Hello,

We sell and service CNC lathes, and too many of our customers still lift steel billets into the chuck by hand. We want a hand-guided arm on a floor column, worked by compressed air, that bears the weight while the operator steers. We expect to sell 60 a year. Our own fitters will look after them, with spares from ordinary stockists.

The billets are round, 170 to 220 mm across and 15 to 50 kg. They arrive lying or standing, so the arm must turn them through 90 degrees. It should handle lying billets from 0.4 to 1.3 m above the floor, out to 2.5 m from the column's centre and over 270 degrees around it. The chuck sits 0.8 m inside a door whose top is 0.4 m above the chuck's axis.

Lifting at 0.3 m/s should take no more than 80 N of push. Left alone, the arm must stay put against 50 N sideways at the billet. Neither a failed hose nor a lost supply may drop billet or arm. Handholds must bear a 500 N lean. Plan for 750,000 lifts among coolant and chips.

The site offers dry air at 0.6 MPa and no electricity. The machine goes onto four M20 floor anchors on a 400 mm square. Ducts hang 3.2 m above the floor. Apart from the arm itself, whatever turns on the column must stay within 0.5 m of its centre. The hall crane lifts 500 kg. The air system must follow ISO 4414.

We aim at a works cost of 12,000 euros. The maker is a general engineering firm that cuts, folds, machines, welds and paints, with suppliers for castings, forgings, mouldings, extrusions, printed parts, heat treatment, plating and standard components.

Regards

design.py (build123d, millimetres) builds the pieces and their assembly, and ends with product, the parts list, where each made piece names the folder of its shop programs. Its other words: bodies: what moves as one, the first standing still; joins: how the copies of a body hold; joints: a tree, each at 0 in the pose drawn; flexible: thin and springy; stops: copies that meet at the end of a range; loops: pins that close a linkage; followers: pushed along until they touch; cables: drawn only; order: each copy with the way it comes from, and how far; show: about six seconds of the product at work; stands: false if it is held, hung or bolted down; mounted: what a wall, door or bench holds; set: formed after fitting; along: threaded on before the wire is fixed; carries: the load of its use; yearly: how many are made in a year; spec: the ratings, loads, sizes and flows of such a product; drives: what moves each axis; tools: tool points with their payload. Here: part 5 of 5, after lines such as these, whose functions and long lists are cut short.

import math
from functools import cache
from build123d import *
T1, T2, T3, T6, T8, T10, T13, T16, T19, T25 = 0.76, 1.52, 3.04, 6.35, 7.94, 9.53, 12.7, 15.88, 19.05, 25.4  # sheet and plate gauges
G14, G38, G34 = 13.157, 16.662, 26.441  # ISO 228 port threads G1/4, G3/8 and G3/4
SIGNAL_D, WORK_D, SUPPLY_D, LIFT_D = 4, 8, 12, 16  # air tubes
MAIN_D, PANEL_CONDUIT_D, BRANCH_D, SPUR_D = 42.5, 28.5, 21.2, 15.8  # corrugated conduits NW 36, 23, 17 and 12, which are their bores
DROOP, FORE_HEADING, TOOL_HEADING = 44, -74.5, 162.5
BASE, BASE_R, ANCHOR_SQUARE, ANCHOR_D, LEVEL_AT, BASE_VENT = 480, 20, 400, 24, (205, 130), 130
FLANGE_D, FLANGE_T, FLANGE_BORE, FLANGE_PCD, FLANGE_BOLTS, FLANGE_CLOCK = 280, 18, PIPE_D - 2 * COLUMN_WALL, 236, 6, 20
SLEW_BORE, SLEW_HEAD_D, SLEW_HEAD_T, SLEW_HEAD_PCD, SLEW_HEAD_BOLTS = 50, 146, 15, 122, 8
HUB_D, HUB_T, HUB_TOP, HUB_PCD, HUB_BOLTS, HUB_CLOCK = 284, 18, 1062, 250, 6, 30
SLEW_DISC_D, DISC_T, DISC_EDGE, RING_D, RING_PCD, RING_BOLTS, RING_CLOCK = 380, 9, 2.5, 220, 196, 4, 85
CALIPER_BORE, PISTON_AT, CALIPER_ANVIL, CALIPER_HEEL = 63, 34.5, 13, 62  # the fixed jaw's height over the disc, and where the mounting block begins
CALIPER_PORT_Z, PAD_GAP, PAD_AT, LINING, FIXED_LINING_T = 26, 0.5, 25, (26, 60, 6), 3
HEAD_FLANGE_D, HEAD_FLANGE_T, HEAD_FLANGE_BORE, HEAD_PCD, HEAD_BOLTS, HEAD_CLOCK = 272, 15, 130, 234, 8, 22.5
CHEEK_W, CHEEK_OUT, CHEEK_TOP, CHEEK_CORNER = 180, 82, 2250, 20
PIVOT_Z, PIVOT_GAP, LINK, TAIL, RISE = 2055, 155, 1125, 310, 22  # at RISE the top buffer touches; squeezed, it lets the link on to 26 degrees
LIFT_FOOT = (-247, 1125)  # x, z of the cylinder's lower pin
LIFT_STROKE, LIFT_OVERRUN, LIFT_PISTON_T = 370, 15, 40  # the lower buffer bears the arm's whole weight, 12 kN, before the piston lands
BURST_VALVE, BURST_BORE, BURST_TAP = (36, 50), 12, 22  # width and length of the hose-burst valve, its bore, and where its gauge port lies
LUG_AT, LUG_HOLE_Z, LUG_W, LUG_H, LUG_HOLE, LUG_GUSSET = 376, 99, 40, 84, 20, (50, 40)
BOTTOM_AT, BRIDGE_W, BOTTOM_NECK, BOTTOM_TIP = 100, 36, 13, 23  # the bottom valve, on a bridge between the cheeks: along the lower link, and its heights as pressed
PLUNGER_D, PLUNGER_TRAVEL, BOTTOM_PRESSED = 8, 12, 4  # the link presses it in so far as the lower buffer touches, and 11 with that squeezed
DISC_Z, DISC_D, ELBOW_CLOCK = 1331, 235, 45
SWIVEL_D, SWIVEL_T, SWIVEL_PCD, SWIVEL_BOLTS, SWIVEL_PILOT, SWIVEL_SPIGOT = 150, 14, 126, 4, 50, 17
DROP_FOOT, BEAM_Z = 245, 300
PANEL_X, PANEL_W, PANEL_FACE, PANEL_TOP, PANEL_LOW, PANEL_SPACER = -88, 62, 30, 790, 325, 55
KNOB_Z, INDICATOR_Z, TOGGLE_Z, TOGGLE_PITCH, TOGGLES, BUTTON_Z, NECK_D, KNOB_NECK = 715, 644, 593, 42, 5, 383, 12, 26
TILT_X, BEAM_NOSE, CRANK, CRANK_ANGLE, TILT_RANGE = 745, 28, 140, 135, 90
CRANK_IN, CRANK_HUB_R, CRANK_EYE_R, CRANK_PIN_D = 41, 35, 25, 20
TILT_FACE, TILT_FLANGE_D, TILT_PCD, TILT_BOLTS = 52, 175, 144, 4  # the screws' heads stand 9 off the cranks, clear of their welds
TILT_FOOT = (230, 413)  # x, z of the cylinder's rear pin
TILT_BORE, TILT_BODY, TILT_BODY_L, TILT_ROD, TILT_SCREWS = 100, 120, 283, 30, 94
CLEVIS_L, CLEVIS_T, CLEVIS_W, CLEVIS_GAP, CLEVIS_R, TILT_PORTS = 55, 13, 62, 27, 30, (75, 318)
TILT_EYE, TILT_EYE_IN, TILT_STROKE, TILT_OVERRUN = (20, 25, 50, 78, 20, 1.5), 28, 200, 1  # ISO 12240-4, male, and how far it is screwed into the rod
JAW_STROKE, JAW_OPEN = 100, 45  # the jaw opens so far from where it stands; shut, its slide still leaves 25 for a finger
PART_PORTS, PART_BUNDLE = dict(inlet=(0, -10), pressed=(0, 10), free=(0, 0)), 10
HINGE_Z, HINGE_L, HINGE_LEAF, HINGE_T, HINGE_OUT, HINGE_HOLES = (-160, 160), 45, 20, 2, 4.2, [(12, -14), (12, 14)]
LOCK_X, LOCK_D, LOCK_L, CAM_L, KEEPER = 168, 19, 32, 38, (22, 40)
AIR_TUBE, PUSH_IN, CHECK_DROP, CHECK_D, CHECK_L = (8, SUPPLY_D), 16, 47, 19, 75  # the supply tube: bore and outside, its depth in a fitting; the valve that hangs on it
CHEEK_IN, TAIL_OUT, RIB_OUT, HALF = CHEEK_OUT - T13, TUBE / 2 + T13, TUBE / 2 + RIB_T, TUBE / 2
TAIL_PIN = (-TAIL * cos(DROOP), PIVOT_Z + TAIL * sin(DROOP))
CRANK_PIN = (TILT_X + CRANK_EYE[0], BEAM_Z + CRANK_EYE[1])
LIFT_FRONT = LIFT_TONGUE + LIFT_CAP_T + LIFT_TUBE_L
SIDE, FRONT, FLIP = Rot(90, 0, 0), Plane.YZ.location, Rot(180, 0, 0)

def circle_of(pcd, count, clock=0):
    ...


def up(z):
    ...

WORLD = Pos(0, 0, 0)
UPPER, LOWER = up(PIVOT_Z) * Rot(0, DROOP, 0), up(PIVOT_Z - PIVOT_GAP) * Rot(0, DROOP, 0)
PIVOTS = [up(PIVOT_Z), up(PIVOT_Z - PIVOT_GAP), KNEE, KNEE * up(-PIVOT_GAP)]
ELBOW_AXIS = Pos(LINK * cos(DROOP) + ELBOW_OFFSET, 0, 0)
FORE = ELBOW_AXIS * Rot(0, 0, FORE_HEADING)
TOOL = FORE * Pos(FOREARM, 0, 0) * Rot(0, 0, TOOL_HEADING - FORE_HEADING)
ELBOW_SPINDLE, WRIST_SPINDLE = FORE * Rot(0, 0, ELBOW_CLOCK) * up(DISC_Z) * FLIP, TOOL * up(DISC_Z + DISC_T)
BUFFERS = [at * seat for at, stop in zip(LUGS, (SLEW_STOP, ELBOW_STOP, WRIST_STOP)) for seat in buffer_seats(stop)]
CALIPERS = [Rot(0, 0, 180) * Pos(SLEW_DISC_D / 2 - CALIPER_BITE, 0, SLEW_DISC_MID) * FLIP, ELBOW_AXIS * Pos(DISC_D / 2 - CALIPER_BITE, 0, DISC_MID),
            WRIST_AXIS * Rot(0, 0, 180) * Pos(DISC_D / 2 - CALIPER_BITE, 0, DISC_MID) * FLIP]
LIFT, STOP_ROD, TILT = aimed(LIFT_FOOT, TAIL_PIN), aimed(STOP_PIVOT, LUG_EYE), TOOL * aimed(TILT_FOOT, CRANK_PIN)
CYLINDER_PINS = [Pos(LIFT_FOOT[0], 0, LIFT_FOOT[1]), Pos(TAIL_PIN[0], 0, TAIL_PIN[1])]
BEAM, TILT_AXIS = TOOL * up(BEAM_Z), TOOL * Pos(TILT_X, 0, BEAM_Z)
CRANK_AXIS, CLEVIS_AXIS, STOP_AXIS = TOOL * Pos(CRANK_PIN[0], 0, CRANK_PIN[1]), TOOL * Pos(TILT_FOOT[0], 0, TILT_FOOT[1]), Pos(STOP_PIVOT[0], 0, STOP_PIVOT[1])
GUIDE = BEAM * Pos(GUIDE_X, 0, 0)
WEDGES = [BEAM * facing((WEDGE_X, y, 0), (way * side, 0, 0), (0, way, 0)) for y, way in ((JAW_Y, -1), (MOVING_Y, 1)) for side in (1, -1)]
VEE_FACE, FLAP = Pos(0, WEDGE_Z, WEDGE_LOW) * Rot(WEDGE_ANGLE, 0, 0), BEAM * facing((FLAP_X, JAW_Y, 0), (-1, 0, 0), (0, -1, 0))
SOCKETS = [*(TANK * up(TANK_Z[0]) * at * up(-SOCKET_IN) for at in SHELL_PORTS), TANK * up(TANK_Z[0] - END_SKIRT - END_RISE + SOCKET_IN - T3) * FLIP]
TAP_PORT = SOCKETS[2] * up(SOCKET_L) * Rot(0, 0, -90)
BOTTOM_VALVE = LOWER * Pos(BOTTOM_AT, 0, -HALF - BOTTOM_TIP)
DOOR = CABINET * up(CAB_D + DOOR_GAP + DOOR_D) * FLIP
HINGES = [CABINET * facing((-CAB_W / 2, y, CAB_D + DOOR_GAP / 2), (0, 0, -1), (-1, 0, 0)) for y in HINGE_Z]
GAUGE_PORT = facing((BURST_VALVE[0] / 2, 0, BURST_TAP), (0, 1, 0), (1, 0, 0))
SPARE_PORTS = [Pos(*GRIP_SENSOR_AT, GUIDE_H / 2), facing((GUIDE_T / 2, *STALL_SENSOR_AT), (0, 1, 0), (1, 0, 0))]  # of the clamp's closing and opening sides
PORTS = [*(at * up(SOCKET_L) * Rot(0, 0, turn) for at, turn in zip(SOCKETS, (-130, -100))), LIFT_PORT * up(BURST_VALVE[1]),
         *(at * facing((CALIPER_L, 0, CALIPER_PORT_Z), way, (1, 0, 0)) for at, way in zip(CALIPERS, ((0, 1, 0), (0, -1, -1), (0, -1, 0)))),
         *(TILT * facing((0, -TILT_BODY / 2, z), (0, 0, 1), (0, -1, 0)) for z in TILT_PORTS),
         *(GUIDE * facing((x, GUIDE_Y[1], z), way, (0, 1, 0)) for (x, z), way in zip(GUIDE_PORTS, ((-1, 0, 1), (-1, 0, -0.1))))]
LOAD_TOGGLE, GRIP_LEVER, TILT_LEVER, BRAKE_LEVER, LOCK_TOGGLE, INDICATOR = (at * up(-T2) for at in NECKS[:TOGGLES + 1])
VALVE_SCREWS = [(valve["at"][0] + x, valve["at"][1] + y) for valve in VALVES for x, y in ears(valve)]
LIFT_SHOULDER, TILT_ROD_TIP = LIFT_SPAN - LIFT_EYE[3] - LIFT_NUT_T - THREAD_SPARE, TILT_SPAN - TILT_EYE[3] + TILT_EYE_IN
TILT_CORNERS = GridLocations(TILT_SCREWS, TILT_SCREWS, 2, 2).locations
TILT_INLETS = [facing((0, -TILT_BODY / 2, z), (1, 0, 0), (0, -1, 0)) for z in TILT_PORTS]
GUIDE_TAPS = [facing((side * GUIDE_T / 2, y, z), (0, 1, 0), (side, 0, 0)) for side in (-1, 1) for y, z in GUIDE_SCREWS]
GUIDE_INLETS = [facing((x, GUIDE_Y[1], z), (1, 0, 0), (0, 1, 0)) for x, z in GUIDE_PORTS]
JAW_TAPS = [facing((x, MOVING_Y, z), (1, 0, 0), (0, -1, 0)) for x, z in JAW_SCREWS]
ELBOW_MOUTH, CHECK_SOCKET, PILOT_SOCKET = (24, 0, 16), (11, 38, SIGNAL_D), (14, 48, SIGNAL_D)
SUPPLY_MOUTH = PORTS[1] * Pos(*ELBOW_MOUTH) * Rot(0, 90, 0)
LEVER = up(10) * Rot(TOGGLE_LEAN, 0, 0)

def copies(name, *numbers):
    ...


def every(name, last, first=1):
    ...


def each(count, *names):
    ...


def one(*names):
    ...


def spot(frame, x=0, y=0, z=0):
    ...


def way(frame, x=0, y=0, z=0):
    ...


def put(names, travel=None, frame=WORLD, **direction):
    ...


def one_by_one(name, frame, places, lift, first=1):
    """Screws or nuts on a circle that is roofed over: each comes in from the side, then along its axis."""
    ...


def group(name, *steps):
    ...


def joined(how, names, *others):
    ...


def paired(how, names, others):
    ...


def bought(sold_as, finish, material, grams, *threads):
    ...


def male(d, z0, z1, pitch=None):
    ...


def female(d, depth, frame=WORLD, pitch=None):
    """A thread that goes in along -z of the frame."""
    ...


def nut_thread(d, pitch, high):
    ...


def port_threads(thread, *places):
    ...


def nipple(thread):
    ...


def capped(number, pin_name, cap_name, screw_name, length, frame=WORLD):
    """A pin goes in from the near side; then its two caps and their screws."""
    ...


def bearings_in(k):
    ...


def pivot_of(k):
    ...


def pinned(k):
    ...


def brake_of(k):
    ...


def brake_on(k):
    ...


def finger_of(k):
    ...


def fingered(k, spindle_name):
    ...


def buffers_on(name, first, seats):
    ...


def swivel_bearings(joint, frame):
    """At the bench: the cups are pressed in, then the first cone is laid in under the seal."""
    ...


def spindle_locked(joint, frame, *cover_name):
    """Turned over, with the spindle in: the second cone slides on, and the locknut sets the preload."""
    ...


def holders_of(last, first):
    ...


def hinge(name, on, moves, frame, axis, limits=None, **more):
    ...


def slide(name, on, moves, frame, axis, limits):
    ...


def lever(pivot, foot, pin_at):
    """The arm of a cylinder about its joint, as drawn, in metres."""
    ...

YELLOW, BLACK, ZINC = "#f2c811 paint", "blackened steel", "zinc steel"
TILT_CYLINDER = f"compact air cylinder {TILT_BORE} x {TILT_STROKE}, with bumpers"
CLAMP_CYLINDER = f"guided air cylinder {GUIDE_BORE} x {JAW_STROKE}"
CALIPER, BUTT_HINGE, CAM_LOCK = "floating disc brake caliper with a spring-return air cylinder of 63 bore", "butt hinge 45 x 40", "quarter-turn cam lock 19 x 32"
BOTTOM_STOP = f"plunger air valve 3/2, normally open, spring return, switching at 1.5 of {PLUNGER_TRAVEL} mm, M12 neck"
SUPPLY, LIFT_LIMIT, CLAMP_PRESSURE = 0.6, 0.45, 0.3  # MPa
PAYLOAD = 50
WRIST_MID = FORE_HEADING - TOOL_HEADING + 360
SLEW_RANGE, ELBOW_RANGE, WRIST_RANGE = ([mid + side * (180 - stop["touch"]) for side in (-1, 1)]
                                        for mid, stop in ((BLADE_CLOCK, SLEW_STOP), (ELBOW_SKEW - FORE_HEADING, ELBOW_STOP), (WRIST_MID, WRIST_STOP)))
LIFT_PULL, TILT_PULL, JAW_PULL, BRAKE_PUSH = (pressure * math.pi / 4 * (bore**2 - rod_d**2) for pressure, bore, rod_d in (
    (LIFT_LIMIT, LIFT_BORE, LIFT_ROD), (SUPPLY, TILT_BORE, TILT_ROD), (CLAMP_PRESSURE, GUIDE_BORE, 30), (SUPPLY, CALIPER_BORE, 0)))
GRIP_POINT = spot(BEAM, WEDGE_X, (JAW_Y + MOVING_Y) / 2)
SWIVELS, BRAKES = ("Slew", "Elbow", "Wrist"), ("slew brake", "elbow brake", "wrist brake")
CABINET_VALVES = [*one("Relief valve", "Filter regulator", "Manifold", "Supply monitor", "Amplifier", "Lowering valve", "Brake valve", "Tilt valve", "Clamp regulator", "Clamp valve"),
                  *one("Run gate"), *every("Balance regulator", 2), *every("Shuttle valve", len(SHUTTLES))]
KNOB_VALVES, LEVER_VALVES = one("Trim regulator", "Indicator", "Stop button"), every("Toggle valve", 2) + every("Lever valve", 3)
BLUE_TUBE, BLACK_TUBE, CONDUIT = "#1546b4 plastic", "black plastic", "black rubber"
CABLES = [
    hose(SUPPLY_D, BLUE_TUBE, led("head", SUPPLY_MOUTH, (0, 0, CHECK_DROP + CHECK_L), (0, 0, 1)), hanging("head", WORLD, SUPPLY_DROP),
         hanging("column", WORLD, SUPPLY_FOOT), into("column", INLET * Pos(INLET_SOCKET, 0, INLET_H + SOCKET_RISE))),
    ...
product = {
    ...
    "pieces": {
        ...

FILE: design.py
        "Tilt cylinder": bought(TILT_CYLINDER, "aluminium", "aluminium", 5200, *(female(12, 20, at * up(CLEVIS_L) * FLIP) for at in TILT_CORNERS), *port_threads(G38, *TILT_INLETS)),
        "Tilt piston": bought(TILT_CYLINDER, "chrome", "steel", 2100, female(TILT_EYE[4], TILT_EYE_IN + 6, up(TILT_ROD_TIP), TILT_EYE[5])),
        "Tilt clevis": bought(f"rear clevis for a {TILT_BORE} bore cylinder", "black paint", "cast iron", 1950),
        "Clamp cylinder": bought(CLAMP_CYLINDER, "aluminium", "aluminium", 9000, *(female(12, 22, at) for at in GUIDE_TAPS), *port_threads(G38, *GUIDE_INLETS),
                                 *port_threads(G14, *SPARE_PORTS)),
        "Clamp slide": bought(CLAMP_CYLINDER, "chrome", "steel", 7000, *(female(12, 22, at) for at in JAW_TAPS)),
        # Port threads are sealed with anaerobic sealant.
        "Inlet elbow": bought(f"push-in elbow G3/8 x {SUPPLY_D}", "black plastic", "brass", 40, nipple(G38)),
        "Monitor elbow": bought(f"push-in elbow G3/8 x {SIGNAL_D}", "black plastic", "brass", 28, nipple(G38)),
        "Outlet elbow": bought(f"push-in elbow G3/8 x {SUPPLY_D}", "black plastic", "brass", 40, nipple(G38)),
        "Brake elbow": bought(f"push-in elbow G1/4 x {SIGNAL_D}", "black plastic", "brass", 18, nipple(G14)),
        "Throttle elbow": bought(f"pilot-operated check valve with flow control and bleed button, elbow G3/8 x {WORK_D}", "nickel", "brass", 95, nipple(G38)),
        "Burst valve": bought("hose-burst valve G3/4 with gauge port, shutting at 3.5 l/s", "aluminium", "aluminium", 170, nipple(G34), *port_threads(G34, up(BURST_VALVE[1])),
                              *port_threads(G14, GAUGE_PORT)),
        "Load sensor": bought("pressure-operated air valve 3/2, G1/4, open under 0.33 MPa", "nickel", "brass", 90, nipple(G14)),
        "Grip sensor": bought("pressure-operated air valve 3/2, G1/4, open over 0.25 MPa", "nickel", "brass", 90, nipple(G14)),
        "Stall sensor": bought("back-pressure threshold valve 3/2, G1/4, open under 0.04 MPa", "nickel", "brass", 90, nipple(G14)),
        "Bottom valve": bought(BOTTOM_STOP, "nickel", "brass", 62, male(NECK_D, 0, BOTTOM_NECK, 0.75)),
        "Bottom plunger": bought(BOTTOM_STOP, "stainless steel", "stainless steel 420", 8),
        "Blocking valve": bought(f"air-piloted blocking valve 2/2, normally shut, with bleed button, G3/4 x {LIFT_D}", "black plastic", "brass", 170, nipple(G34)),
        "Silencer": bought("silencer G3/4", "bronze", "brass", 90, nipple(G34)),
        "Drain cock": bought("drain cock G3/8", "nickel", "brass", 45, nipple(G38)),
        "Panel spacer": bought(f"hexagon spacer M4 x {PANEL_SPACER}", "nickel", "brass", 16, female(4, 10, FLIP), female(4, 10, up(PANEL_SPACER))),
        "Trim regulator": bought("panel pressure regulator 0 to 0.7 MPa, with reverse flow", "black plastic", "aluminium", 130, male(KNOB_NECK, 0, 14, 1.5)),
        "Regulator bezel": bought("panel nut M26 x 1.5", "white plastic", "acetal (POM)", 9, nut_thread(KNOB_NECK, 1.5, 9)),
        **{name: bought(f"{sold_as}, M12 neck", finish, "brass", 70, male(NECK_D, 0, neck, 0.75)) for name, sold_as, finish, neck in (
            ("Toggle valve", "toggle air valve 5/2, detented", "dark grey", 11), ("Lever valve", "toggle air valve 5/3, spring-centred, vented at rest", "dark grey", 11),
            ("Button valve", "push-button air valve 3/2", "nickel", 11), ("Indicator", "air pressure indicator", "nickel", 11),
            ("Stop button", "push-pull stop valve 3/2, tripped by a push or by loss of its air, reset only by hand", "nickel", 11),
            ("Part valve", f"plunger air valve 5/2, switching at 1.5 of {PLUNGER_TRAVEL} mm", "nickel", 17))},
        "Relief valve": bought("in-line safety relief valve 0.9 MPa, with gauge", "brass", "brass", 310),
        "Shut-off valve": bought(f"lockable shut-off and exhaust valve with coupling plug DN 7.2, push-in {SUPPLY_D}", "red plastic", "aluminium", 230),
        "Filter regulator": bought("filter-regulator G3/8, 40 um, with gauge", "light grey plastic", "aluminium", 480),
        "Manifold": bought("air manifold, 9 ways", "aluminium", "aluminium", 240),
        "Supply monitor": bought("pressure sequence valve 3/2, open while its pilot port is over 0.45 MPa", "aluminium", "aluminium", 110),
        "Balance regulator": bought("precision air regulator 0.01 to 0.8 MPa with gauge", "aluminium", "aluminium", 380),
        "Shuttle valve": bought("shuttle valve, push-in 4", "aluminium", "aluminium", 50),
        "Run gate": bought("two-pressure (AND) valve, push-in 4", "aluminium", "aluminium", 45),
        "Amplifier": bought("air-piloted high-flow relieving regulator G1/2, ratio 1:1, with a throttle silencer set and locked at 3 l/s", "aluminium", "aluminium", 640),
        "Lowering valve": bought("air-piloted valve 2/2, G1/2, normally shut, open while its pilot is over 0.33 MPa, with a one-way throttle in bypass", "aluminium", "aluminium", 200),
        "Brake valve": bought("air-piloted valve 3/2, normally open, with inlet check", "aluminium", "aluminium", 110),
        **{name: bought("air-piloted valve 5/3, spring-centred, vented centre", "aluminium", "aluminium", 240) for name in ("Tilt valve", "Clamp valve")},
        "Clamp regulator": bought("air regulator G1/4, set and locked at 0.3 MPa", "light grey plastic", "aluminium", 170),
        "Check valve": bought(f"in-line check valve with a 1 mm bleed, push-in {SUPPLY_D}", "white plastic", "acetal (POM)", 22),
        "Supply tube": bought("polyurethane tube {1} x {0}".format(*AIR_TUBE), BLUE_TUBE, "TPU", 6),
        "Fixed leaf": bought(BUTT_HINGE, "stainless steel", "stainless steel 304", 27),
        "Door leaf": bought(BUTT_HINGE, "stainless steel", "stainless steel 304", 16),
        "Lock body": bought(CAM_LOCK, "chrome", "zinc", 60, male(LOCK_D, 0, LOCK_L, 1)),
        "Lock plug": bought(CAM_LOCK, "chrome", "zinc", 26, female(6, 10.9, up(LOCK_L + 2.9))),
        "Lock cam": bought(f"cam {CAM_L} for a quarter-turn lock", ZINC, "steel", 14),
        "Lock nut": bought("lock nut M19 x 1", ZINC, "steel", 4, nut_thread(LOCK_D, 1, 4)),
        "Door gasket": bought("push-on edge seal for 1.5 mm sheet, by the metre", "black rubber", "rubber NBR", 65),
        **{f"{name} grommet": bought(f"rubber grommet for {d} mm", "black rubber", "rubber NBR", 2)
           for name, d in (("Lift", LIFT_D), ("Tube", SUPPLY_D), ("Signal", SIGNAL_D), ("Clamp", PART_BUNDLE))},
        # A rib in these grommets and holders sits in the conduit's corrugation and takes the pull; their bores are plain
        **{f"{name} grommet": bought(f"conduit grommet {d}", "black rubber", "rubber NBR", 4) for name, d in (("Main", MAIN_D), ("Panel", PANEL_CONDUIT_D), ("Box", BRANCH_D))},
        "Main holder": bought(f"conduit holder {MAIN_D}", "black plastic", "PA6", 9),
        "Branch holder": bought(f"conduit holder {BRANCH_D}", "white plastic", "PA6", 3),
        "Hose coupler": bought(f"conduit coupler {BRANCH_D}", "white plastic", "PA6", 8),
    },
    "bodies": {
        "column": one("Base plate"),
        "head": [*one("Slew spindle", "Slew shield", "Slew locknut", "Hub plate", "Shelf", "Slew brake seat", "Slew lug", "Head tube", "Head roof", "Shelf pin", "Stop pin",
                      "Tank shell", "Tank top", "Tank bottom", "Drain cock", "Inlet elbow", "Outlet elbow", "Supply tube", "Check valve", "Cabinet", "Keeper", "Valve plate",
                      "Main grommet", "Lift grommet", "Tube grommet", "Door gasket", "Monitor elbow", "Valve bridge", "Bottom valve"),
                 *each(2, "Slew cone", "Slew buffer", "Shelf rib", "Head flange", "Dowel", "Cheek", "Tank lug", "Tank ear", "Cabinet saddle", "Cabinet strap", "Stop spacer",
                       "Small cap", "Cap screw", "Fixed leaf"),
                 *each(4, "Tank bolt", "Tank nut", "Cabinet bolt", "Cabinet nut", "Standoff", "Plate screw", "Hinge screw", "Hinge nut", "Tank socket"),
                 *each(HUB_BOLTS, "Hub bolt", "Hub nut"), *each(HEAD_BOLTS, "Head bolt", "Head nut"), *every("Spindle screw", SLEW_HEAD_BOLTS), *every("Signal grommet", 7),
                 *CABINET_VALVES, *every("Valve screw", len(VALVE_SCREWS)), *copies("Tail spacer", 3, 4), *copies("Pivot cap", 9, 10), *copies("Pivot screw", 9, 10),
                 *copies("Valve nut", TOGGLES + 5), *pivot_of(1), *pivot_of(2), *brake_of(1)],
        "bottom plunger": one("Bottom plunger"),
        "upper link": [*one("Link tube", "Stop lug", "Lug gusset"), *copies("Link boss", 1, 3), *each(2, "Tail plate", "Tail spacer"), *copies("Pivot outer ring", 1, 2, 5, 6),
                       *one("Cylinder pin"), *copies("Pivot cap", 11, 12), *copies("Pivot screw", 11, 12)],
        "lower link": [*copies("Link tube", 2), *copies("Link boss", 2, 4), *copies("Pivot outer ring", 3, 4, 7, 8), *holders_of(2, 1)],
        "lift cylinder": [*one("Lift rear cap", "Lift barrel", "Lift front cap", "Silencer", "Burst valve", "Load sensor", "Blocking valve"), *every("Lift tie rod", 4)],
        "lift rod": one("Lift piston", "Lift rod nut", "Lift rod end"),
        "stop rod": [*one("Stop rod end", "Stop rod", "Top buffer", "Stop buffer"), *every("Stop nut", 5), *every("Stop washer", 2)],
        "elbow bracket": [*one("Elbow deck", "Elbow brake seat", "Elbow lug", "Elbow floor", "Elbow housing", "Elbow seal"), *each(2, "Elbow plate", "Elbow cup", "Swivel buffer"),
                          *copies("Grease nipple", 2), *pivot_of(3), *pivot_of(4), *brake_of(2)],
        "forearm": [*one("Elbow spindle", "Elbow shield", "Elbow cover", "Elbow locknut", "Swivel disc", "Swivel flange", "Forearm root", "Root cap", "Forearm tube",
                         "Wrist brake seat", "Wrist lug", "Wrist housing", "Wrist seal"),
                    *each(2, "Elbow cone", "Root strap", "Wrist cup"), *every("Swivel screw", 4), *copies("Swivel buffer", 3, 4), *copies("Grease nipple", 3),
                    *finger_of(1), *brake_of(3), *holders_of(4, 3)],
        "drop arm": [*one("Wrist spindle", "Wrist shield", "Wrist cover", "Wrist locknut", "Drop tube", "Handle", "Panel box", "Panel lid", "Regulator bezel", "Beam tube", "Tilt boss",
                          "Cylinder post", "Post gusset", "Clevis tongue", "Clevis bush", "Rail", "Button box", "Box end", "Button valve", "Panel grommet", "Box grommet"),
                     *each(2, "Wrist cone", "Tube cap", "Tool flange", "Foot gusset", "Handle foot", "Panel stub", "Tilt bush", "Rail foot", "Box screw", "Branch holder"),
                     *each(4, "Tool bolt", "Tool nut", "Panel spacer"), *each(8, "Rivet nut", "Foot screw", "Panel screw"),
                     *copies("Swivel disc", 2), *copies("Swivel flange", 2), *every("Swivel screw", 8, 5), *finger_of(2), *copies("Dowel", 3, 4), *KNOB_VALVES, *LEVER_VALVES,
                     *every("Valve nut", TOGGLES + 3), *every("Legend plate", TOGGLES + 4), *holders_of(8, 5), *copies("Holder screw", 9, 10)],
        "tilt cylinder": [*one("Tilt cylinder", "Tilt clevis", "Clevis pin"), *every("Clevis screw", 4), *each(2, "Clevis cap", "Throttle elbow"), *copies("Cap screw", 5, 6)],
        "tilt rod": one("Tilt piston", "Tilt rod nut", "Tilt rod end"),
        "clamp": [*one("Tilt flange", "Tilt pin", "Crank pin", "Back plate", "Stiffener", "Clamp cylinder", "Front plate", "Fixed jaw", "Part valve", "Part flap", "Grip sensor",
                       "Stall sensor", "Clamp grommet"),
                  *each(2, "Crank", "Crank screw", "Tilt cap", "Tilt screw", "Crank spacer", "Jaw wedge", "Jaw pad", "Flap screw", "Hose coupler"),
                  *each(4, "Clamp screw", "Wedge screw", "Pad screw"), *every("Guide screw", 8),
                  *copies("Small cap", 3, 4), *copies("Cap screw", 3, 4), *copies("Throttle elbow", 3, 4), *copies("Valve nut", TOGGLES + 4)],
        "jaw": [*one("Clamp slide", "Moving jaw"), *every("Jaw screw", 4), *copies("Jaw wedge", 3, 4), *copies("Jaw pad", 3, 4), *every("Wedge screw", 8, 5), *every("Pad screw", 8, 5)],
        **{f"{brake} pad": copies("Caliper pad", k) for k, brake in enumerate(BRAKES, 1)},
        "door": [*one("Door", "Lock body", "Lock nut"), *every("Door leaf", 2), *every("Hinge screw", 8, 5), *every("Hinge nut", 8, 5)],
        "lock": one("Lock plug", "Lock cam", "Lock screw"),
    },
    # Welds are MIG fillets, with legs of 4 on tubes and thin plates and 7 between plates of 8 and more; those of the reservoir and the sheet boxes are TIG.
    # Column pipe and slew housing stand in the sockets of their flanges, each with its groove of 10 welded full and a fillet of 8 over it, toes ground: 5.1 kN m is 37 MPa in the
    # pipe, and a range of 53 to 74 MPa for a slew of 90 to 180 degrees, against 71 for two million cycles. Head tube and column foot have legs of 6.
    # The forearm's root is welded through its wall: a TIG root run, the bevel filled, a fillet of 6 over it. Its range is 26 MPa a pick and 41 with a swing of the wrist, against 50.
    # Both ends of the links and of the forearm are welded through the wall likewise, with a fillet of 4 over it, toes ground; under tail plates and straps the weld is ground flush.
    # Flanges are welded while bolted to a thick jig plate, which keeps them flat and square. The groove welds are tested for cracks, edges are dressed before painting,
    # and the reservoir is tested with water at 1.35 MPa.
    "joins": [
        *joined("weld", every("Base gusset", 4), "Base plate-1", "Column pipe-1"), *joined("weld", one("Base plate", "Column flange"), "Column pipe-1"),
        *joined("weld", ["Column flange-2", "Disc ring-1"], "Slew housing-1"), ["Slew finger-1", "Finger foot-1", "weld"],
        *joined("weld", [*one("Head tube", "Slew brake seat", "Slew lug"), *every("Shelf rib", 2)], "Shelf-1"),
        *joined("weld", ["Head flange-1", *every("Shelf rib", 2), *every("Tank lug", 2), *every("Cabinet saddle", 2)], "Head tube-1"),
        *paired("weld", every("Cabinet strap", 2), every("Cabinet saddle", 2)),
        *joined("weld", every("Cheek", 2), "Head flange-2", "Head roof-1", "Valve bridge-1"), *paired("weld", every("Stop spacer", 2), every("Cheek", 2)),
        *joined("weld", [*copies("Link boss", 1, 3), *every("Tail plate", 2), *one("Stop lug", "Lug gusset")], "Link tube-1"),
        *joined("weld", every("Tail plate", 2), "Link boss-1"), ["Lug gusset-1", "Stop lug-1", "weld"], *joined("weld", copies("Link boss", 2, 4), "Link tube-2"),

        *joined("weld", one("Elbow deck", "Elbow floor"), "Elbow housing-1", "Elbow plate-1", "Elbow plate-2"), *joined("weld", one("Elbow brake seat", "Elbow lug"), "Elbow deck-1"),
        *joined("weld", one("Swivel flange", "Root cap", "Forearm tube"), "Forearm root-1"), *joined("weld", one("Wrist housing", "Wrist brake seat", "Wrist lug"), "Forearm tube-1"),
        *joined("weld", every("Root strap", 2), "Forearm root-1", "Forearm tube-1"),
        *joined("weld", ["Swivel flange-2", *one("Tube cap", "Tool flange")], "Drop tube-1"), *joined("weld", every("Foot gusset", 2), "Drop tube-1", "Tool flange-1"),
        *joined("weld", every("Handle foot", 2) + every("Panel stub", 2), "Handle-1"), *joined("weld", every("Panel stub", 2), "Panel box-1"),
        *joined("weld", ["Tool flange-2", "Tube cap-2", *one("Tilt boss", "Cylinder post", "Post gusset")], "Beam tube-1"),
        *joined("weld", one("Post gusset", "Clevis tongue"), "Cylinder post-1"),
        ["Post gusset-1", "Tool flange-2", "weld"], *joined("weld", every("Rail foot", 2), "Rail-1"), ["Box end-1", "Button box-1", "weld"],
        *joined("weld", every("Crank", 2), "Tilt flange-1"), ["Stiffener-1", "Back plate-1", "weld"], ["Fixed jaw-1", "Front plate-1", "weld"],
        *joined("weld", [*one("Tank top", "Tank bottom"), *every("Tank socket", 3), *every("Tank ear", 2)], "Tank shell-1"), ["Tank socket-4", "Tank bottom-1", "weld"],
        ["Keeper-1", "Cabinet-1", "weld"], ["Door gasket-1", "Cabinet-1", "glue"],
        *(join for joint in SWIVELS for join in joined("press", every(f"{joint} cup", 2) + one(f"{joint} seal"), f"{joint} housing-1")),
        *paired("press", every("Pivot outer ring", 8), copies("Link boss", 1, 1, 2, 2, 3, 3, 4, 4)),
        *joined("press", every("Dowel", 2), *every("Head flange", 2)), *joined("press", copies("Dowel", 3, 4), *every("Tool flange", 2)),
        *joined("press", copies("Dowel", 5, 6), *one("Finger foot", "Slew disc", "Disc ring")),
        *joined("press", copies("Dowel", 7, 8), "Stop finger-1", "Elbow spindle-1"), *joined("press", copies("Dowel", 9, 10), "Stop finger-2", "Wrist spindle-1"),
        *joined("crimp", every("Rivet nut", 4), "Drop tube-1"), *joined("crimp", every("Rivet nut", 8, 5), "Beam tube-1"),
        *joined("press", every("Tilt bush", 2), "Tilt boss-1"), ["Clevis bush-1", "Clevis tongue-1", "press"], *joined("press", every("Standoff", 4), "Cabinet-1"),
        *joined("press", one("Top buffer", "Stop buffer"), "Stop rod-1"),
        *joined("glue", every("Legend plate", TOGGLES + 3), "Panel box-1"), [f"Legend plate-{TOGGLES + 4}", "Button box-1", "glue"],
        *joined("snap", one("Main grommet", "Lift grommet", "Tube grommet") + every("Signal grommet", 7), "Cabinet-1"),
        *paired("snap", one("Panel grommet", "Box grommet", "Clamp grommet"), one("Panel lid", "Button box", "Front plate")),
        *joined("press", one("Inlet elbow", "Check valve"), "Supply tube-1"),  # the toothed collets of push-in fittings hold it
    ],
    "joints": [
        # Slew, elbow and wrist stand plumb and are moved by hand; their air brakes hold 230, 135 and 135 N m.
        hinge("slew", "column", "head", up(HUB_TOP), (0, 0, 1), SLEW_RANGE),
        hinge("lift", "head", "upper link", PIVOTS[0], (0, -1, 0), [0, DROOP + RISE]),
        hinge("lower link", "head", "lower link", PIVOTS[1], (0, -1, 0)),
        hinge("level", "upper link", "elbow bracket", PIVOTS[2], (0, -1, 0)),
        hinge("lift cylinder", "head", "lift cylinder", CYLINDER_PINS[0], (0, -1, 0)),
        slide("lift stroke", "lift cylinder", "lift rod", LIFT * up(LIFT_FRONT), (0, 0, -1), [-LIFT_OVERRUN, LIFT_STROKE - LIFT_OVERRUN]),
        hinge("stop rod", "head", "stop rod", STOP_AXIS, (0, -1, 0)),
        slide("bottom valve", "head", "bottom plunger", BOTTOM_VALVE, (0, 0, 1), [BOTTOM_PRESSED - PLUNGER_TRAVEL, BOTTOM_PRESSED]),
        hinge("elbow", "elbow bracket", "forearm", ELBOW_AXIS * up(DISC_Z), (0, 0, 1), ELBOW_RANGE, after={"wrist": WRIST_MID}),
        hinge("wrist", "forearm", "drop arm", TOOL * up(DISC_Z), (0, 0, 1), WRIST_RANGE, after={"elbow": -FORE_HEADING}),
        hinge("tilt", "drop arm", "clamp", TILT_AXIS, (0, 1, 0), [0, TILT_RANGE], after={"lift": 20}),
        hinge("tilt cylinder", "drop arm", "tilt cylinder", CLEVIS_AXIS, (0, 1, 0)),
        slide("tilt stroke", "tilt cylinder", "tilt rod", TILT * up(CLEVIS_L + TILT_BODY_L), (0, 0, 1), [-TILT_OVERRUN, TILT_STROKE - TILT_OVERRUN]),
        slide("grip", "clamp", "jaw", GUIDE, (0, 1, 0), [-JAW_OPEN, JAW_STROKE - JAW_OPEN]),
        *(slide(brake, on, f"{brake} pad", at * Pos(PISTON_AT, 0, 20), (0, 0, -1), [0, PAD_GAP]) for brake, on, at in zip(BRAKES, ("head", "elbow bracket", "forearm"), CALIPERS)),
        hinge("door", "head", "door", HINGES[0] * up(HINGE_OUT), (0, 1, 0), [0, 180], after={"lock": 90}),
        hinge("lock", "door", "lock", DOOR * Pos(LOCK_X, 0, 0), (0, 0, 1), holds_by=one("Lock body", "Lock plug")),  # it has its own stops and detent, a quarter turn apart
    ],
    "stops": [
        *({"joint": joint, "at": at, "between": [pad, finger]} for joint, limits, pads, finger in (
            ("slew", SLEW_RANGE, every("Slew buffer", 2), "Slew finger-1"), ("lift", (0, DROOP + RISE), one("Stop buffer", "Top buffer"), "Stop lug-1"),
            ("elbow", ELBOW_RANGE, every("Swivel buffer", 2), "Stop finger-1"), ("wrist", WRIST_RANGE, copies("Swivel buffer", 4, 3), "Stop finger-2"))
          for at, pad in zip(limits, pads)),
        {"joint": "door", "at": 180, "between": copies("Hinge screw", 1, 5)},
    ],
    "followers": [{"joint": "bottom valve", "between": ["Bottom plunger-1", "Link tube-2"], "toward": 1}],
    "loops": [
        {"between": ["lower link", "elbow bracket"], "at": spot(PIVOTS[3]), "axis": [0, 1, 0]},
        {"between": ["lift rod", "upper link"], "at": spot(CYLINDER_PINS[1]), "axis": [0, 1, 0]},
        {"between": ["stop rod", "upper link"], "at": spot(UPPER, LUG_AT, 0, LUG_HOLE_Z), "axis": [0, 1, 0], "type": "slot", "along": way(STOP_ROD, z=1)},  # a loose hole
        {"between": ["tilt rod", "clamp"], "at": spot(CRANK_AXIS), "axis": way(TOOL, y=1)},
    ],
    # Rated: the cylinder's pull, at the most that its regulator gives, on its shortest lever; peak: on its longest.
    # The lift's lever shrinks with the load's, so the rated load takes 0.41 of its 0.45 MPa at any height; the operator's hand does the speeding up.
    # At its speed it draws 12 l/s of free air; the supply tube brings that with the reservoir at 0.5 MPa, above the monitor's 0.45. The throttle elbows set the speeds of tilt and grip.
    # The grip holds an upright part by friction with three times its weight, at a coefficient of 0.3.
    "drives": [
        {"joint": "lift", "by": one("Lift barrel", "Lift piston"), "rated": round(LIFT_PULL * lever((0, PIVOT_Z), LIFT_FOOT, TAIL_PIN)),
         "peak": round(LIFT_PULL * TAIL / 1000), "speed": 25},
        {"joint": "tilt", "by": one("Tilt cylinder", "Tilt piston"), "rated": round(TILT_PULL * lever((TILT_X, BEAM_Z), TILT_FOOT, CRANK_PIN)),
         "peak": round(TILT_PULL * CRANK / 1000), "speed": 30},
        {"joint": "grip", "by": one("Clamp cylinder", "Clamp slide"), "rated": round(JAW_PULL), "peak": round(JAW_PULL), "speed": 75},
        *({"joint": brake, "by": copies("Caliper", k) + copies("Caliper pad", k), "rated": round(BRAKE_PUSH), "peak": round(BRAKE_PUSH), "speed": 10}
          for k, brake in enumerate(BRAKES, 1)),
    ],
    "tools": [{"on": "Fixed jaw-1", "at": GRIP_POINT, "payload_kg": PAYLOAD}],
    "cables": CABLES,
    "order": [
        group("column", put(one("Base plate")), put(one("Column pipe"), 30, z=1), put(every("Base gusset", 4), 800, z=1), put(one("Column flange"), 30, z=1)),
        put(["@column"]), put(every("Levelling nut", 4), 30, z=1), put(every("Levelling screw", 4), 50, z=1), put(one("Shut-off valve"), 30, z=1), put(every("Inlet screw", 2), 50, z=1),
        group("slew housing", put(one("Slew housing")), put(copies("Column flange", 2), 40, z=-1), put(one("Disc ring"), 70, z=1)),
        group("hub", put(one("Hub plate")), put(one("Slew spindle"), 310, z=1), put(every("Spindle screw", SLEW_HEAD_BOLTS), 40, z=1)),
        group("slew finger", put(one("Finger foot")), put(one("Slew finger"), 20, z=1)),
        group("slew unit", put(["@slew housing"]), *swivel_bearings("Slew", FLIP), put(one("Slew disc"), 60, z=1), put(["@slew finger"], 60, z=1),
              put(each(2, "Disc screw", "Finger bolt"), 55, z=1), *one_by_one("Disc nut", WORLD, circle_of(RING_PCD, RING_BOLTS, RING_CLOCK), -25),
              put(copies("Dowel", 5, 6), 60, z=1), put(["@hub"], 280, z=1), *spindle_locked("Slew", FLIP)),
        put(["@slew unit"], 50, z=1), *one_by_one("Column bolt", WORLD, circle_of(FLANGE_PCD, FLANGE_BOLTS, FLANGE_CLOCK), 65),
        *one_by_one("Column nut", WORLD, circle_of(FLANGE_PCD, FLANGE_BOLTS, FLANGE_CLOCK), -30),
        group("head post", put(one("Shelf")), put(one("Slew lug"), 20, z=-1), put(one("Slew brake seat"), 60, z=-1), put(one("Head tube"), 20, z=1),
              put(every("Shelf rib", 2), 260, x=-1), put(one("Head flange"), 20, z=1),
              put(every("Tank lug", 2), 80, y=-1), put(every("Cabinet saddle", 2), 80, y=1), put(every("Cabinet strap", 2), 50, y=1)),
        put(["@head post"], 60, z=1), *one_by_one("Hub bolt", WORLD, circle_of(HUB_PCD, HUB_BOLTS, HUB_CLOCK), 55),
        *one_by_one("Hub nut", WORLD, circle_of(HUB_PCD, HUB_BOLTS, HUB_CLOCK), -18), *buffers_on("Slew buffer", 1, BUFFERS[:2]), *brake_on(1),
        group("fork", put(copies("Head flange", 2)), put(every("Cheek", 2), 20, z=1), put(every("Stop spacer", 2), 60, x=1), put(one("Head roof"), 30, z=1),
              put(one("Valve bridge"), 90, x=1)),
        put(every("Dowel", 2), 25, z=1), put(["@fork"], 30, z=1), put(every("Head bolt", HEAD_BOLTS), 55, z=1),
        *one_by_one("Head nut", WORLD, circle_of(HEAD_PCD, HEAD_BOLTS, HEAD_CLOCK), -25),
        put(one("Bottom valve", "Bottom plunger"), 35, LOWER, z=-1), put(copies("Valve nut", TOGGLES + 5), 25, LOWER, z=1),
        group("cabinet", put(one("Cabinet")), put(one("Keeper"), 30, y=1), put(every("Standoff", 4), 20, y=-1)),
        put(["@cabinet"], 30, y=1), put(every("Cabinet bolt", 4), 30, y=-1), put(every("Cabinet nut", 4), 190, y=1),
        group("upper frame", put(one("Link tube")), put(one("Link boss"), 110, y=-1), put(copies("Link boss", 3), 110, y=-1), put(one("Tail plate"), 40, y=-1),
              put(copies("Tail plate", 2), 40, y=1), put(one("Stop lug"), 30, UPPER, z=1), put(one("Lug gusset"), 100, UPPER, z=1)),
        group("stop rod", put(one("Stop rod")), put(copies("Stop nut", 3), 360, STOP_ROD, z=1), put(copies("Stop nut", 2), 350, STOP_ROD, z=1),
              put(one("Stop washer"), 335, STOP_ROD, z=1), put(one("Top buffer"), 330, STOP_ROD, z=1), put(one("Stop nut"), 55, STOP_ROD, z=-1),
              put(one("Stop rod end"), 40, STOP_ROD, z=-1)),
        group("upper link", put(["@upper frame"]), *bearings_in(1), *bearings_in(3), put(["@stop rod"], 200, STOP_ROD, z=-1), put(one("Stop buffer"), 180, STOP_ROD, z=1),
              put(copies("Stop washer", 2), 170, STOP_ROD, z=1), put(copies("Stop nut", 4), 165, STOP_ROD, z=1), put(copies("Stop nut", 5), 150, STOP_ROD, z=1)),
        group("lower frame", put(copies("Link tube", 2)), put(copies("Link boss", 2, 4), 110, y=-1)),
        group("lower link", put(["@lower frame"]), *bearings_in(2), *bearings_in(4), put(every("Main holder", 2), 20, LOWER, z=-1), put(every("Holder screw", 2), 50, LOWER, z=-1)),
        put(every("Pivot bush", 2), 20, y=-1), put(["@upper link"], 560, UPPER, x=1), *pinned(1), *capped((1, 2), one("Stop pin"), "Small cap", ("Cap screw", 0), 2 * CHEEK_OUT),
        {"put": ["@lower link"], "path": [way(LOWER, z=8), way(LOWER, x=260)]}, *pinned(2),
        group("lift cylinder", put([*one("Lift rear cap", "Lift barrel", "Lift front cap", "Lift piston"), *every("Lift tie rod", 4)]), put(one("Lift rod nut"), 80, LIFT, z=1),
              put(one("Lift rod end"), 65, LIFT, z=1), put(one("Silencer", "Burst valve"), 20, y=1), put(one("Load sensor"), 15, LIFT, z=1), put(one("Blocking valve"), 20, y=1)),
        put(["@lift cylinder"], 260, x=-1), put(copies("Tail spacer", 3, 4), 100, x=-1), *capped((9, 10), one("Shelf pin"), "Pivot cap", ("Pivot screw", 0), 2 * RIB_OUT),
        put(every("Tail spacer", 2), 80, z=1), *capped((11, 12), one("Cylinder pin"), "Pivot cap", ("Pivot screw", 0), 2 * TAIL_OUT),
        group("elbow frame", put(one("Elbow housing")), put(one("Elbow deck"), 60, z=1), put(one("Elbow brake seat", "Elbow lug"), 50, z=1), put(one("Elbow floor"), 45, z=-1),
              put(one("Elbow plate"), 20, y=-1), put(copies("Elbow plate", 2), 20, y=1)),
        fingered(1, "Elbow spindle"),
        group("elbow", put(["@elbow frame"]), *swivel_bearings("Elbow", ELBOW_SPINDLE), *buffers_on("Swivel buffer", 1, BUFFERS[2:4]), put(["@spindle 1"], 200, z=1),
              *spindle_locked("Elbow", ELBOW_SPINDLE, "Elbow cover"), put(copies("Pivot bush", 3, 4), 20, y=-1)),
        put(["@elbow"], 120, x=1), *pinned(3), *pinned(4), put(one("Swivel disc"), 30, z=1),
        group("forearm frame", put(one("Forearm root")), put(one("Swivel flange"), 20, z=-1), put(one("Root cap"), 20, z=1), put(one("Forearm tube"), 60, FORE, x=1),
              put(every("Root strap", 2), 60, FORE, x=1), put(one("Wrist housing"), 60, FORE, x=1), put(one("Wrist lug", "Wrist brake seat"), 50, z=-1)),
        fingered(2, "Wrist spindle"),
        group("forearm", put(["@forearm frame"]), *swivel_bearings("Wrist", WRIST_SPINDLE), *buffers_on("Swivel buffer", 3, BUFFERS[4:]), put(["@spindle 2"], 180, z=-1),
              *spindle_locked("Wrist", WRIST_SPINDLE, "Wrist cover"), put(copies("Main holder", 3, 4), 20, z=-1), put(copies("Holder screw", 3, 4), 50, z=-1)),
        put(["@forearm"], 40, z=1), put(every("Swivel screw", 4), 160, z=1), *brake_on(2), put(copies("Swivel disc", 2), 30, z=-1),
        group("drop frame", put(one("Drop tube")), put(copies("Swivel flange", 2), 20, z=1), put(one("Tube cap"), 20, z=-1), put(one("Tool flange"), 20, TOOL, x=1),
              put(every("Foot gusset", 2), 90, TOOL, x=-1)),
        put(["@drop frame"], 25, z=-1), *one_by_one("Swivel screw", TOOL, circle_of(SWIVEL_PCD, SWIVEL_BOLTS), -45, 5), *brake_on(3),
        put(every("Rivet nut", 4), 25, TOOL, x=-1), put(copies("Main holder", 5, 6), 20, TOOL, y=-1), put(copies("Holder screw", 5, 6), 50, TOOL, y=-1),
        group("handle frame", put(one("Handle")), put(every("Handle foot", 2), 20, TOOL, x=1), put(every("Panel stub", 2), 120, TOOL, x=1), put(one("Panel box"), 70, TOOL, y=1)),
        group("handle", put(["@handle frame"]), put(every("Legend plate", TOGGLES + 3), 20, TOOL, y=1),
              {"put": LEVER_VALVES, "path": [way(LOAD_TOGGLE, z=-12), way(LOAD_TOGGLE * LEVER, z=-30), way(LOAD_TOGGLE, z=-65)]},
              {"put": every("Valve nut", TOGGLES), "path": [way(LOAD_TOGGLE, z=10), way(LOAD_TOGGLE, y=-1.5), way(LOAD_TOGGLE * LEVER, z=35)]}, put(KNOB_VALVES, 105, TOOL, y=-1),
              put(one("Regulator bezel") + every("Valve nut", TOGGLES + 2, TOGGLES + 1), 45, TOOL, y=1), put(every("Panel spacer", 4), 65, TOOL, y=-1),
              put(every("Panel screw", 4), 20, TOOL, y=1), put(one("Panel lid"), 20, TOOL, y=-1), put(every("Panel screw", 8, 5), 20, TOOL, y=-1),
              put(one("Panel grommet"), 20, TOOL, y=-1)),
        put(["@handle"], 40, TOOL, x=-1), put(every("Foot screw", 4), 30, TOOL, x=-1),
        group("beam frame", put(one("Beam tube")), put(one("Tilt boss"), 85, TOOL, y=1), put(copies("Tube cap", 2), 20, TOOL, x=1), put(copies("Tool flange", 2), 20, TOOL, x=-1),
              put(one("Cylinder post"), 60, z=1), put(one("Post gusset"), 150, z=1), put(one("Clevis tongue"), 100, z=1)),
        group("beam", put(["@beam frame"]), put(one("Tilt bush"), 35, TOOL, y=-1), put(copies("Tilt bush", 2), 35, TOOL, y=1), put(one("Clevis bush"), 35, TOOL, y=1),
              put(every("Rivet nut", 8, 5), 25, TOOL, y=1)),
        put(copies("Dowel", 3, 4), 25, TOOL, x=1), put(["@beam"], 30, TOOL, x=1), put(every("Tool bolt", 4), 55, TOOL, x=-1), put(every("Tool nut", 4), 25, TOOL, x=1),
        put(copies("Main holder", 7, 8), 20, TOOL, y=-1), put(copies("Holder screw", 7, 8), 50, TOOL, y=-1), put(every("Branch holder", 2), 20, TOOL, y=1),
        put(copies("Holder screw", 9, 10), 40, TOOL, y=1),
        group("box shell", put(one("Button box")), put(one("Box end"), 20, TOOL, y=1)),
        group("button box", put(["@box shell"]), {"put": one("Button valve"), "path": [[0, 0, -21.5], way(TOOL, y=-70)]}, put(copies("Valve nut", TOGGLES + 3), 30, z=1),
              put(copies("Legend plate", TOGGLES + 4), 25, z=1), put(one("Box grommet"), 20, TOOL, x=-1)),
        put(["@button box"], 30, TOOL, y=1), put(every("Box screw", 2), 105, TOOL, y=1),
        group("rail", put(one("Rail")), put(every("Rail foot", 2), 20, TOOL, y=-1)), put(["@rail"], 100, TOOL, y=1), put(every("Foot screw", 8, 5), 30, TOOL, y=1),
        group("cradle", put(one("Tilt flange")), put(every("Crank", 2), 20, TOOL, x=-1)),
        put(["@cradle"], 170, TOOL, x=1), *capped((1, 2), one("Tilt pin"), "Tilt cap", ("Tilt screw", 0), 2 * (CRANK_IN + T13), TOOL), put(every("Crank screw", 2), 30, z=-1),
        group("tilt eye", put(one("Tilt rod end")), put(one("Tilt rod nut"), 45, TILT, z=-1)),
        group("tilt cylinder", put(one("Tilt cylinder", "Tilt piston")), put(one("Tilt clevis"), 20, TILT, z=-1), put(every("Clevis screw", 4), 80, TILT, z=-1),
              put(["@tilt eye"], 35, TILT, z=1), put(every("Throttle elbow", 2), 20, TOOL, y=-1)),
        put(["@tilt cylinder"], 140, z=1), *capped((1, 2), one("Clevis pin"), "Clevis cap", ("Cap screw", 4), CLEVIS_W, TOOL),
        put(every("Crank spacer", 2), 60, z=1), *capped((3, 4), one("Crank pin"), "Small cap", ("Cap screw", 0), 2 * (CRANK_IN + T13), TOOL),
        group("back plate", put(one("Back plate")), put(one("Stiffener"), 20, TOOL, x=-1)), group("fixed jaw", put(one("Front plate")), put(one("Fixed jaw"), 20, TOOL, x=1)),
        *(group(f"wedge {k}", put(copies("Jaw wedge", k)), put(copies("Jaw pad", k), 40, at, z=1), put(every("Pad screw", 2 * k, 2 * k - 1), 25, at * VEE_FACE, z=1)) for k, at in enumerate(WEDGES, 1)),
        group("clamp", put(one("Clamp cylinder", "Clamp slide")), *(put(copies("Throttle elbow", k), 45, TOOL, y=1) for k in (3, 4)), put(["@back plate"], 40, TOOL, x=-1),
              put(every("Guide screw", 4), 40, TOOL, x=-1), put(["@fixed jaw"], 30, TOOL, x=1), put(every("Guide screw", 8, 5), 220, TOOL, x=1),
              put(one("Part valve"), 45, TOOL, y=1), put(copies("Valve nut", TOGGLES + 4), 35, TOOL, y=-1), put(one("Clamp grommet"), 20, TOOL, x=1),
              put(one("Stall sensor"), 25, TOOL, x=1), put(one("Grip sensor"), 25, z=1), put(one("Part flap"), 20, TOOL, y=-1), put(every("Flap screw", 2), 20, TOOL, y=-1),
              put(one("Moving jaw"), 30, TOOL, y=-1), put(every("Jaw screw", 4), 40, TOOL, y=-1), *(put([f"@wedge {k}"], 180, TOOL, x=1) for k in range(1, 5)),
              put(every("Wedge screw", 4), 35, TOOL, y=1), put(every("Wedge screw", 8, 5), 35, TOOL, y=-1)),
        put(["@clamp"], 40, TOOL, x=1), *one_by_one("Clamp screw", TOOL * FRONT, circle_of(TILT_PCD, TILT_BOLTS), -28), put(every("Hose coupler", 2), 40, z=1),
        group("reservoir", put(one("Tank shell")), put(one("Tank top"), 20, z=1), put(one("Tank bottom"), 20, z=-1), put(every("Tank socket", 2), 20, y=-1),
              put(copies("Tank socket", 3), 20, SOCKETS[2], z=1), put(copies("Tank socket", 4), 20, z=-1), put(every("Tank ear", 2), 50, y=1)),
        group("tapped reservoir", put(["@reservoir"]), put(one("Monitor elbow"), 20, TAP_PORT, z=1)),
        put(["@tapped reservoir"], 60, y=-1), put(every("Tank bolt", 4), 30, z=1), put(every("Tank nut", 4), 20, z=-1), put(one("Drain cock"), 20, z=-1),
        put(one("Inlet elbow", "Outlet elbow"), 20, y=-1), put(one("Supply tube"), 30, SUPPLY_MOUTH, z=1), put(one("Check valve"), 30, SUPPLY_MOUTH, z=1),
        group("valve plate", put(one("Valve plate")), put(CABINET_VALVES, 20, y=1), put(every("Valve screw", len(VALVE_SCREWS)), 100, y=1)),
        put(["@valve plate"], 180, y=1), put(every("Plate screw", 4), 190, y=1), put(one("Door gasket"), 20, y=1),
        put(one("Main grommet", "Lift grommet") + every("Signal grommet", 5), 20, z=1), put(["Tube grommet-1", *copies("Signal grommet", 6, 7)], 20, z=-1),
        group("door", put(one("Door")), put(one("Lock body", "Lock plug"), 50, y=1), put(one("Lock nut"), 40, y=-1), put(one("Lock cam"), 15, y=-1), put(one("Lock screw"), 15, y=-1),
              *(put(copies("Fixed leaf", k) + copies("Door leaf", k), 20, x=1) for k in (1, 2)), put(every("Hinge screw", 8, 5), 20, x=1), put(every("Hinge nut", 8, 5), 15, x=-1)),
        {"put": ["@door"], "path": [[18, 0, 0], [0, 60, 0]]}, put(every("Hinge screw", 4), 20, x=1), put(every("Hinge nut", 4), 15, x=-1),
    ],
    "show": [
        {"move": {"lift": 4}, "seconds": 0.3},
        {"move": {"grip": -JAW_OPEN}, "seconds": 0.6},
        {"move": {"grip": 16}, "seconds": 0.8},
        {"move": {"lift": 45, "elbow": 35}, "seconds": 1.4},
        {"move": {"slew": 60, "elbow": 75, "wrist": 110, "tilt": 90}, "seconds": 1.8},
        {"move": {"lift": 20, **dict.fromkeys(BRAKES, PAD_GAP)}, "seconds": 0.7},
        {"move": {"grip": -20, **dict.fromkeys(BRAKES, 0)}, "seconds": 0.5},
        {"move": {"slew": 0, "elbow": 0, "wrist": 0, "tilt": 0, "lift": 15, "grip": 0}, "seconds": 1.5},
        {"move": {"lift": 0}, "seconds": 0.6},
    ],
    "carries": [{"on": one("Fixed jaw", "Moving jaw"), "newtons": round(9.81 * PAYLOAD)}],
    "stands": False,  # four M20 floor anchors, which are the site's, hold 5.1 kN m at full reach
    "mounted": one("Base plate"),
    "spec": {
        "grams": 370000,
        "loads": [{"in": "Tank shell-1", "bar": 10 * SUPPLY}],
        "flows": [{"of": "air", "bar": 10 * SUPPLY, "in": spot(SUPPLY_MOUTH, z=CHECK_DROP + CHECK_L - 4), "out": spot(PORTS[0], 20, 0, ELBOW_MOUTH[2]), "bore": 7}],
        "mates": [["Base plate-1", f"holes {ANCHOR_SQUARE}"]],
    },
}
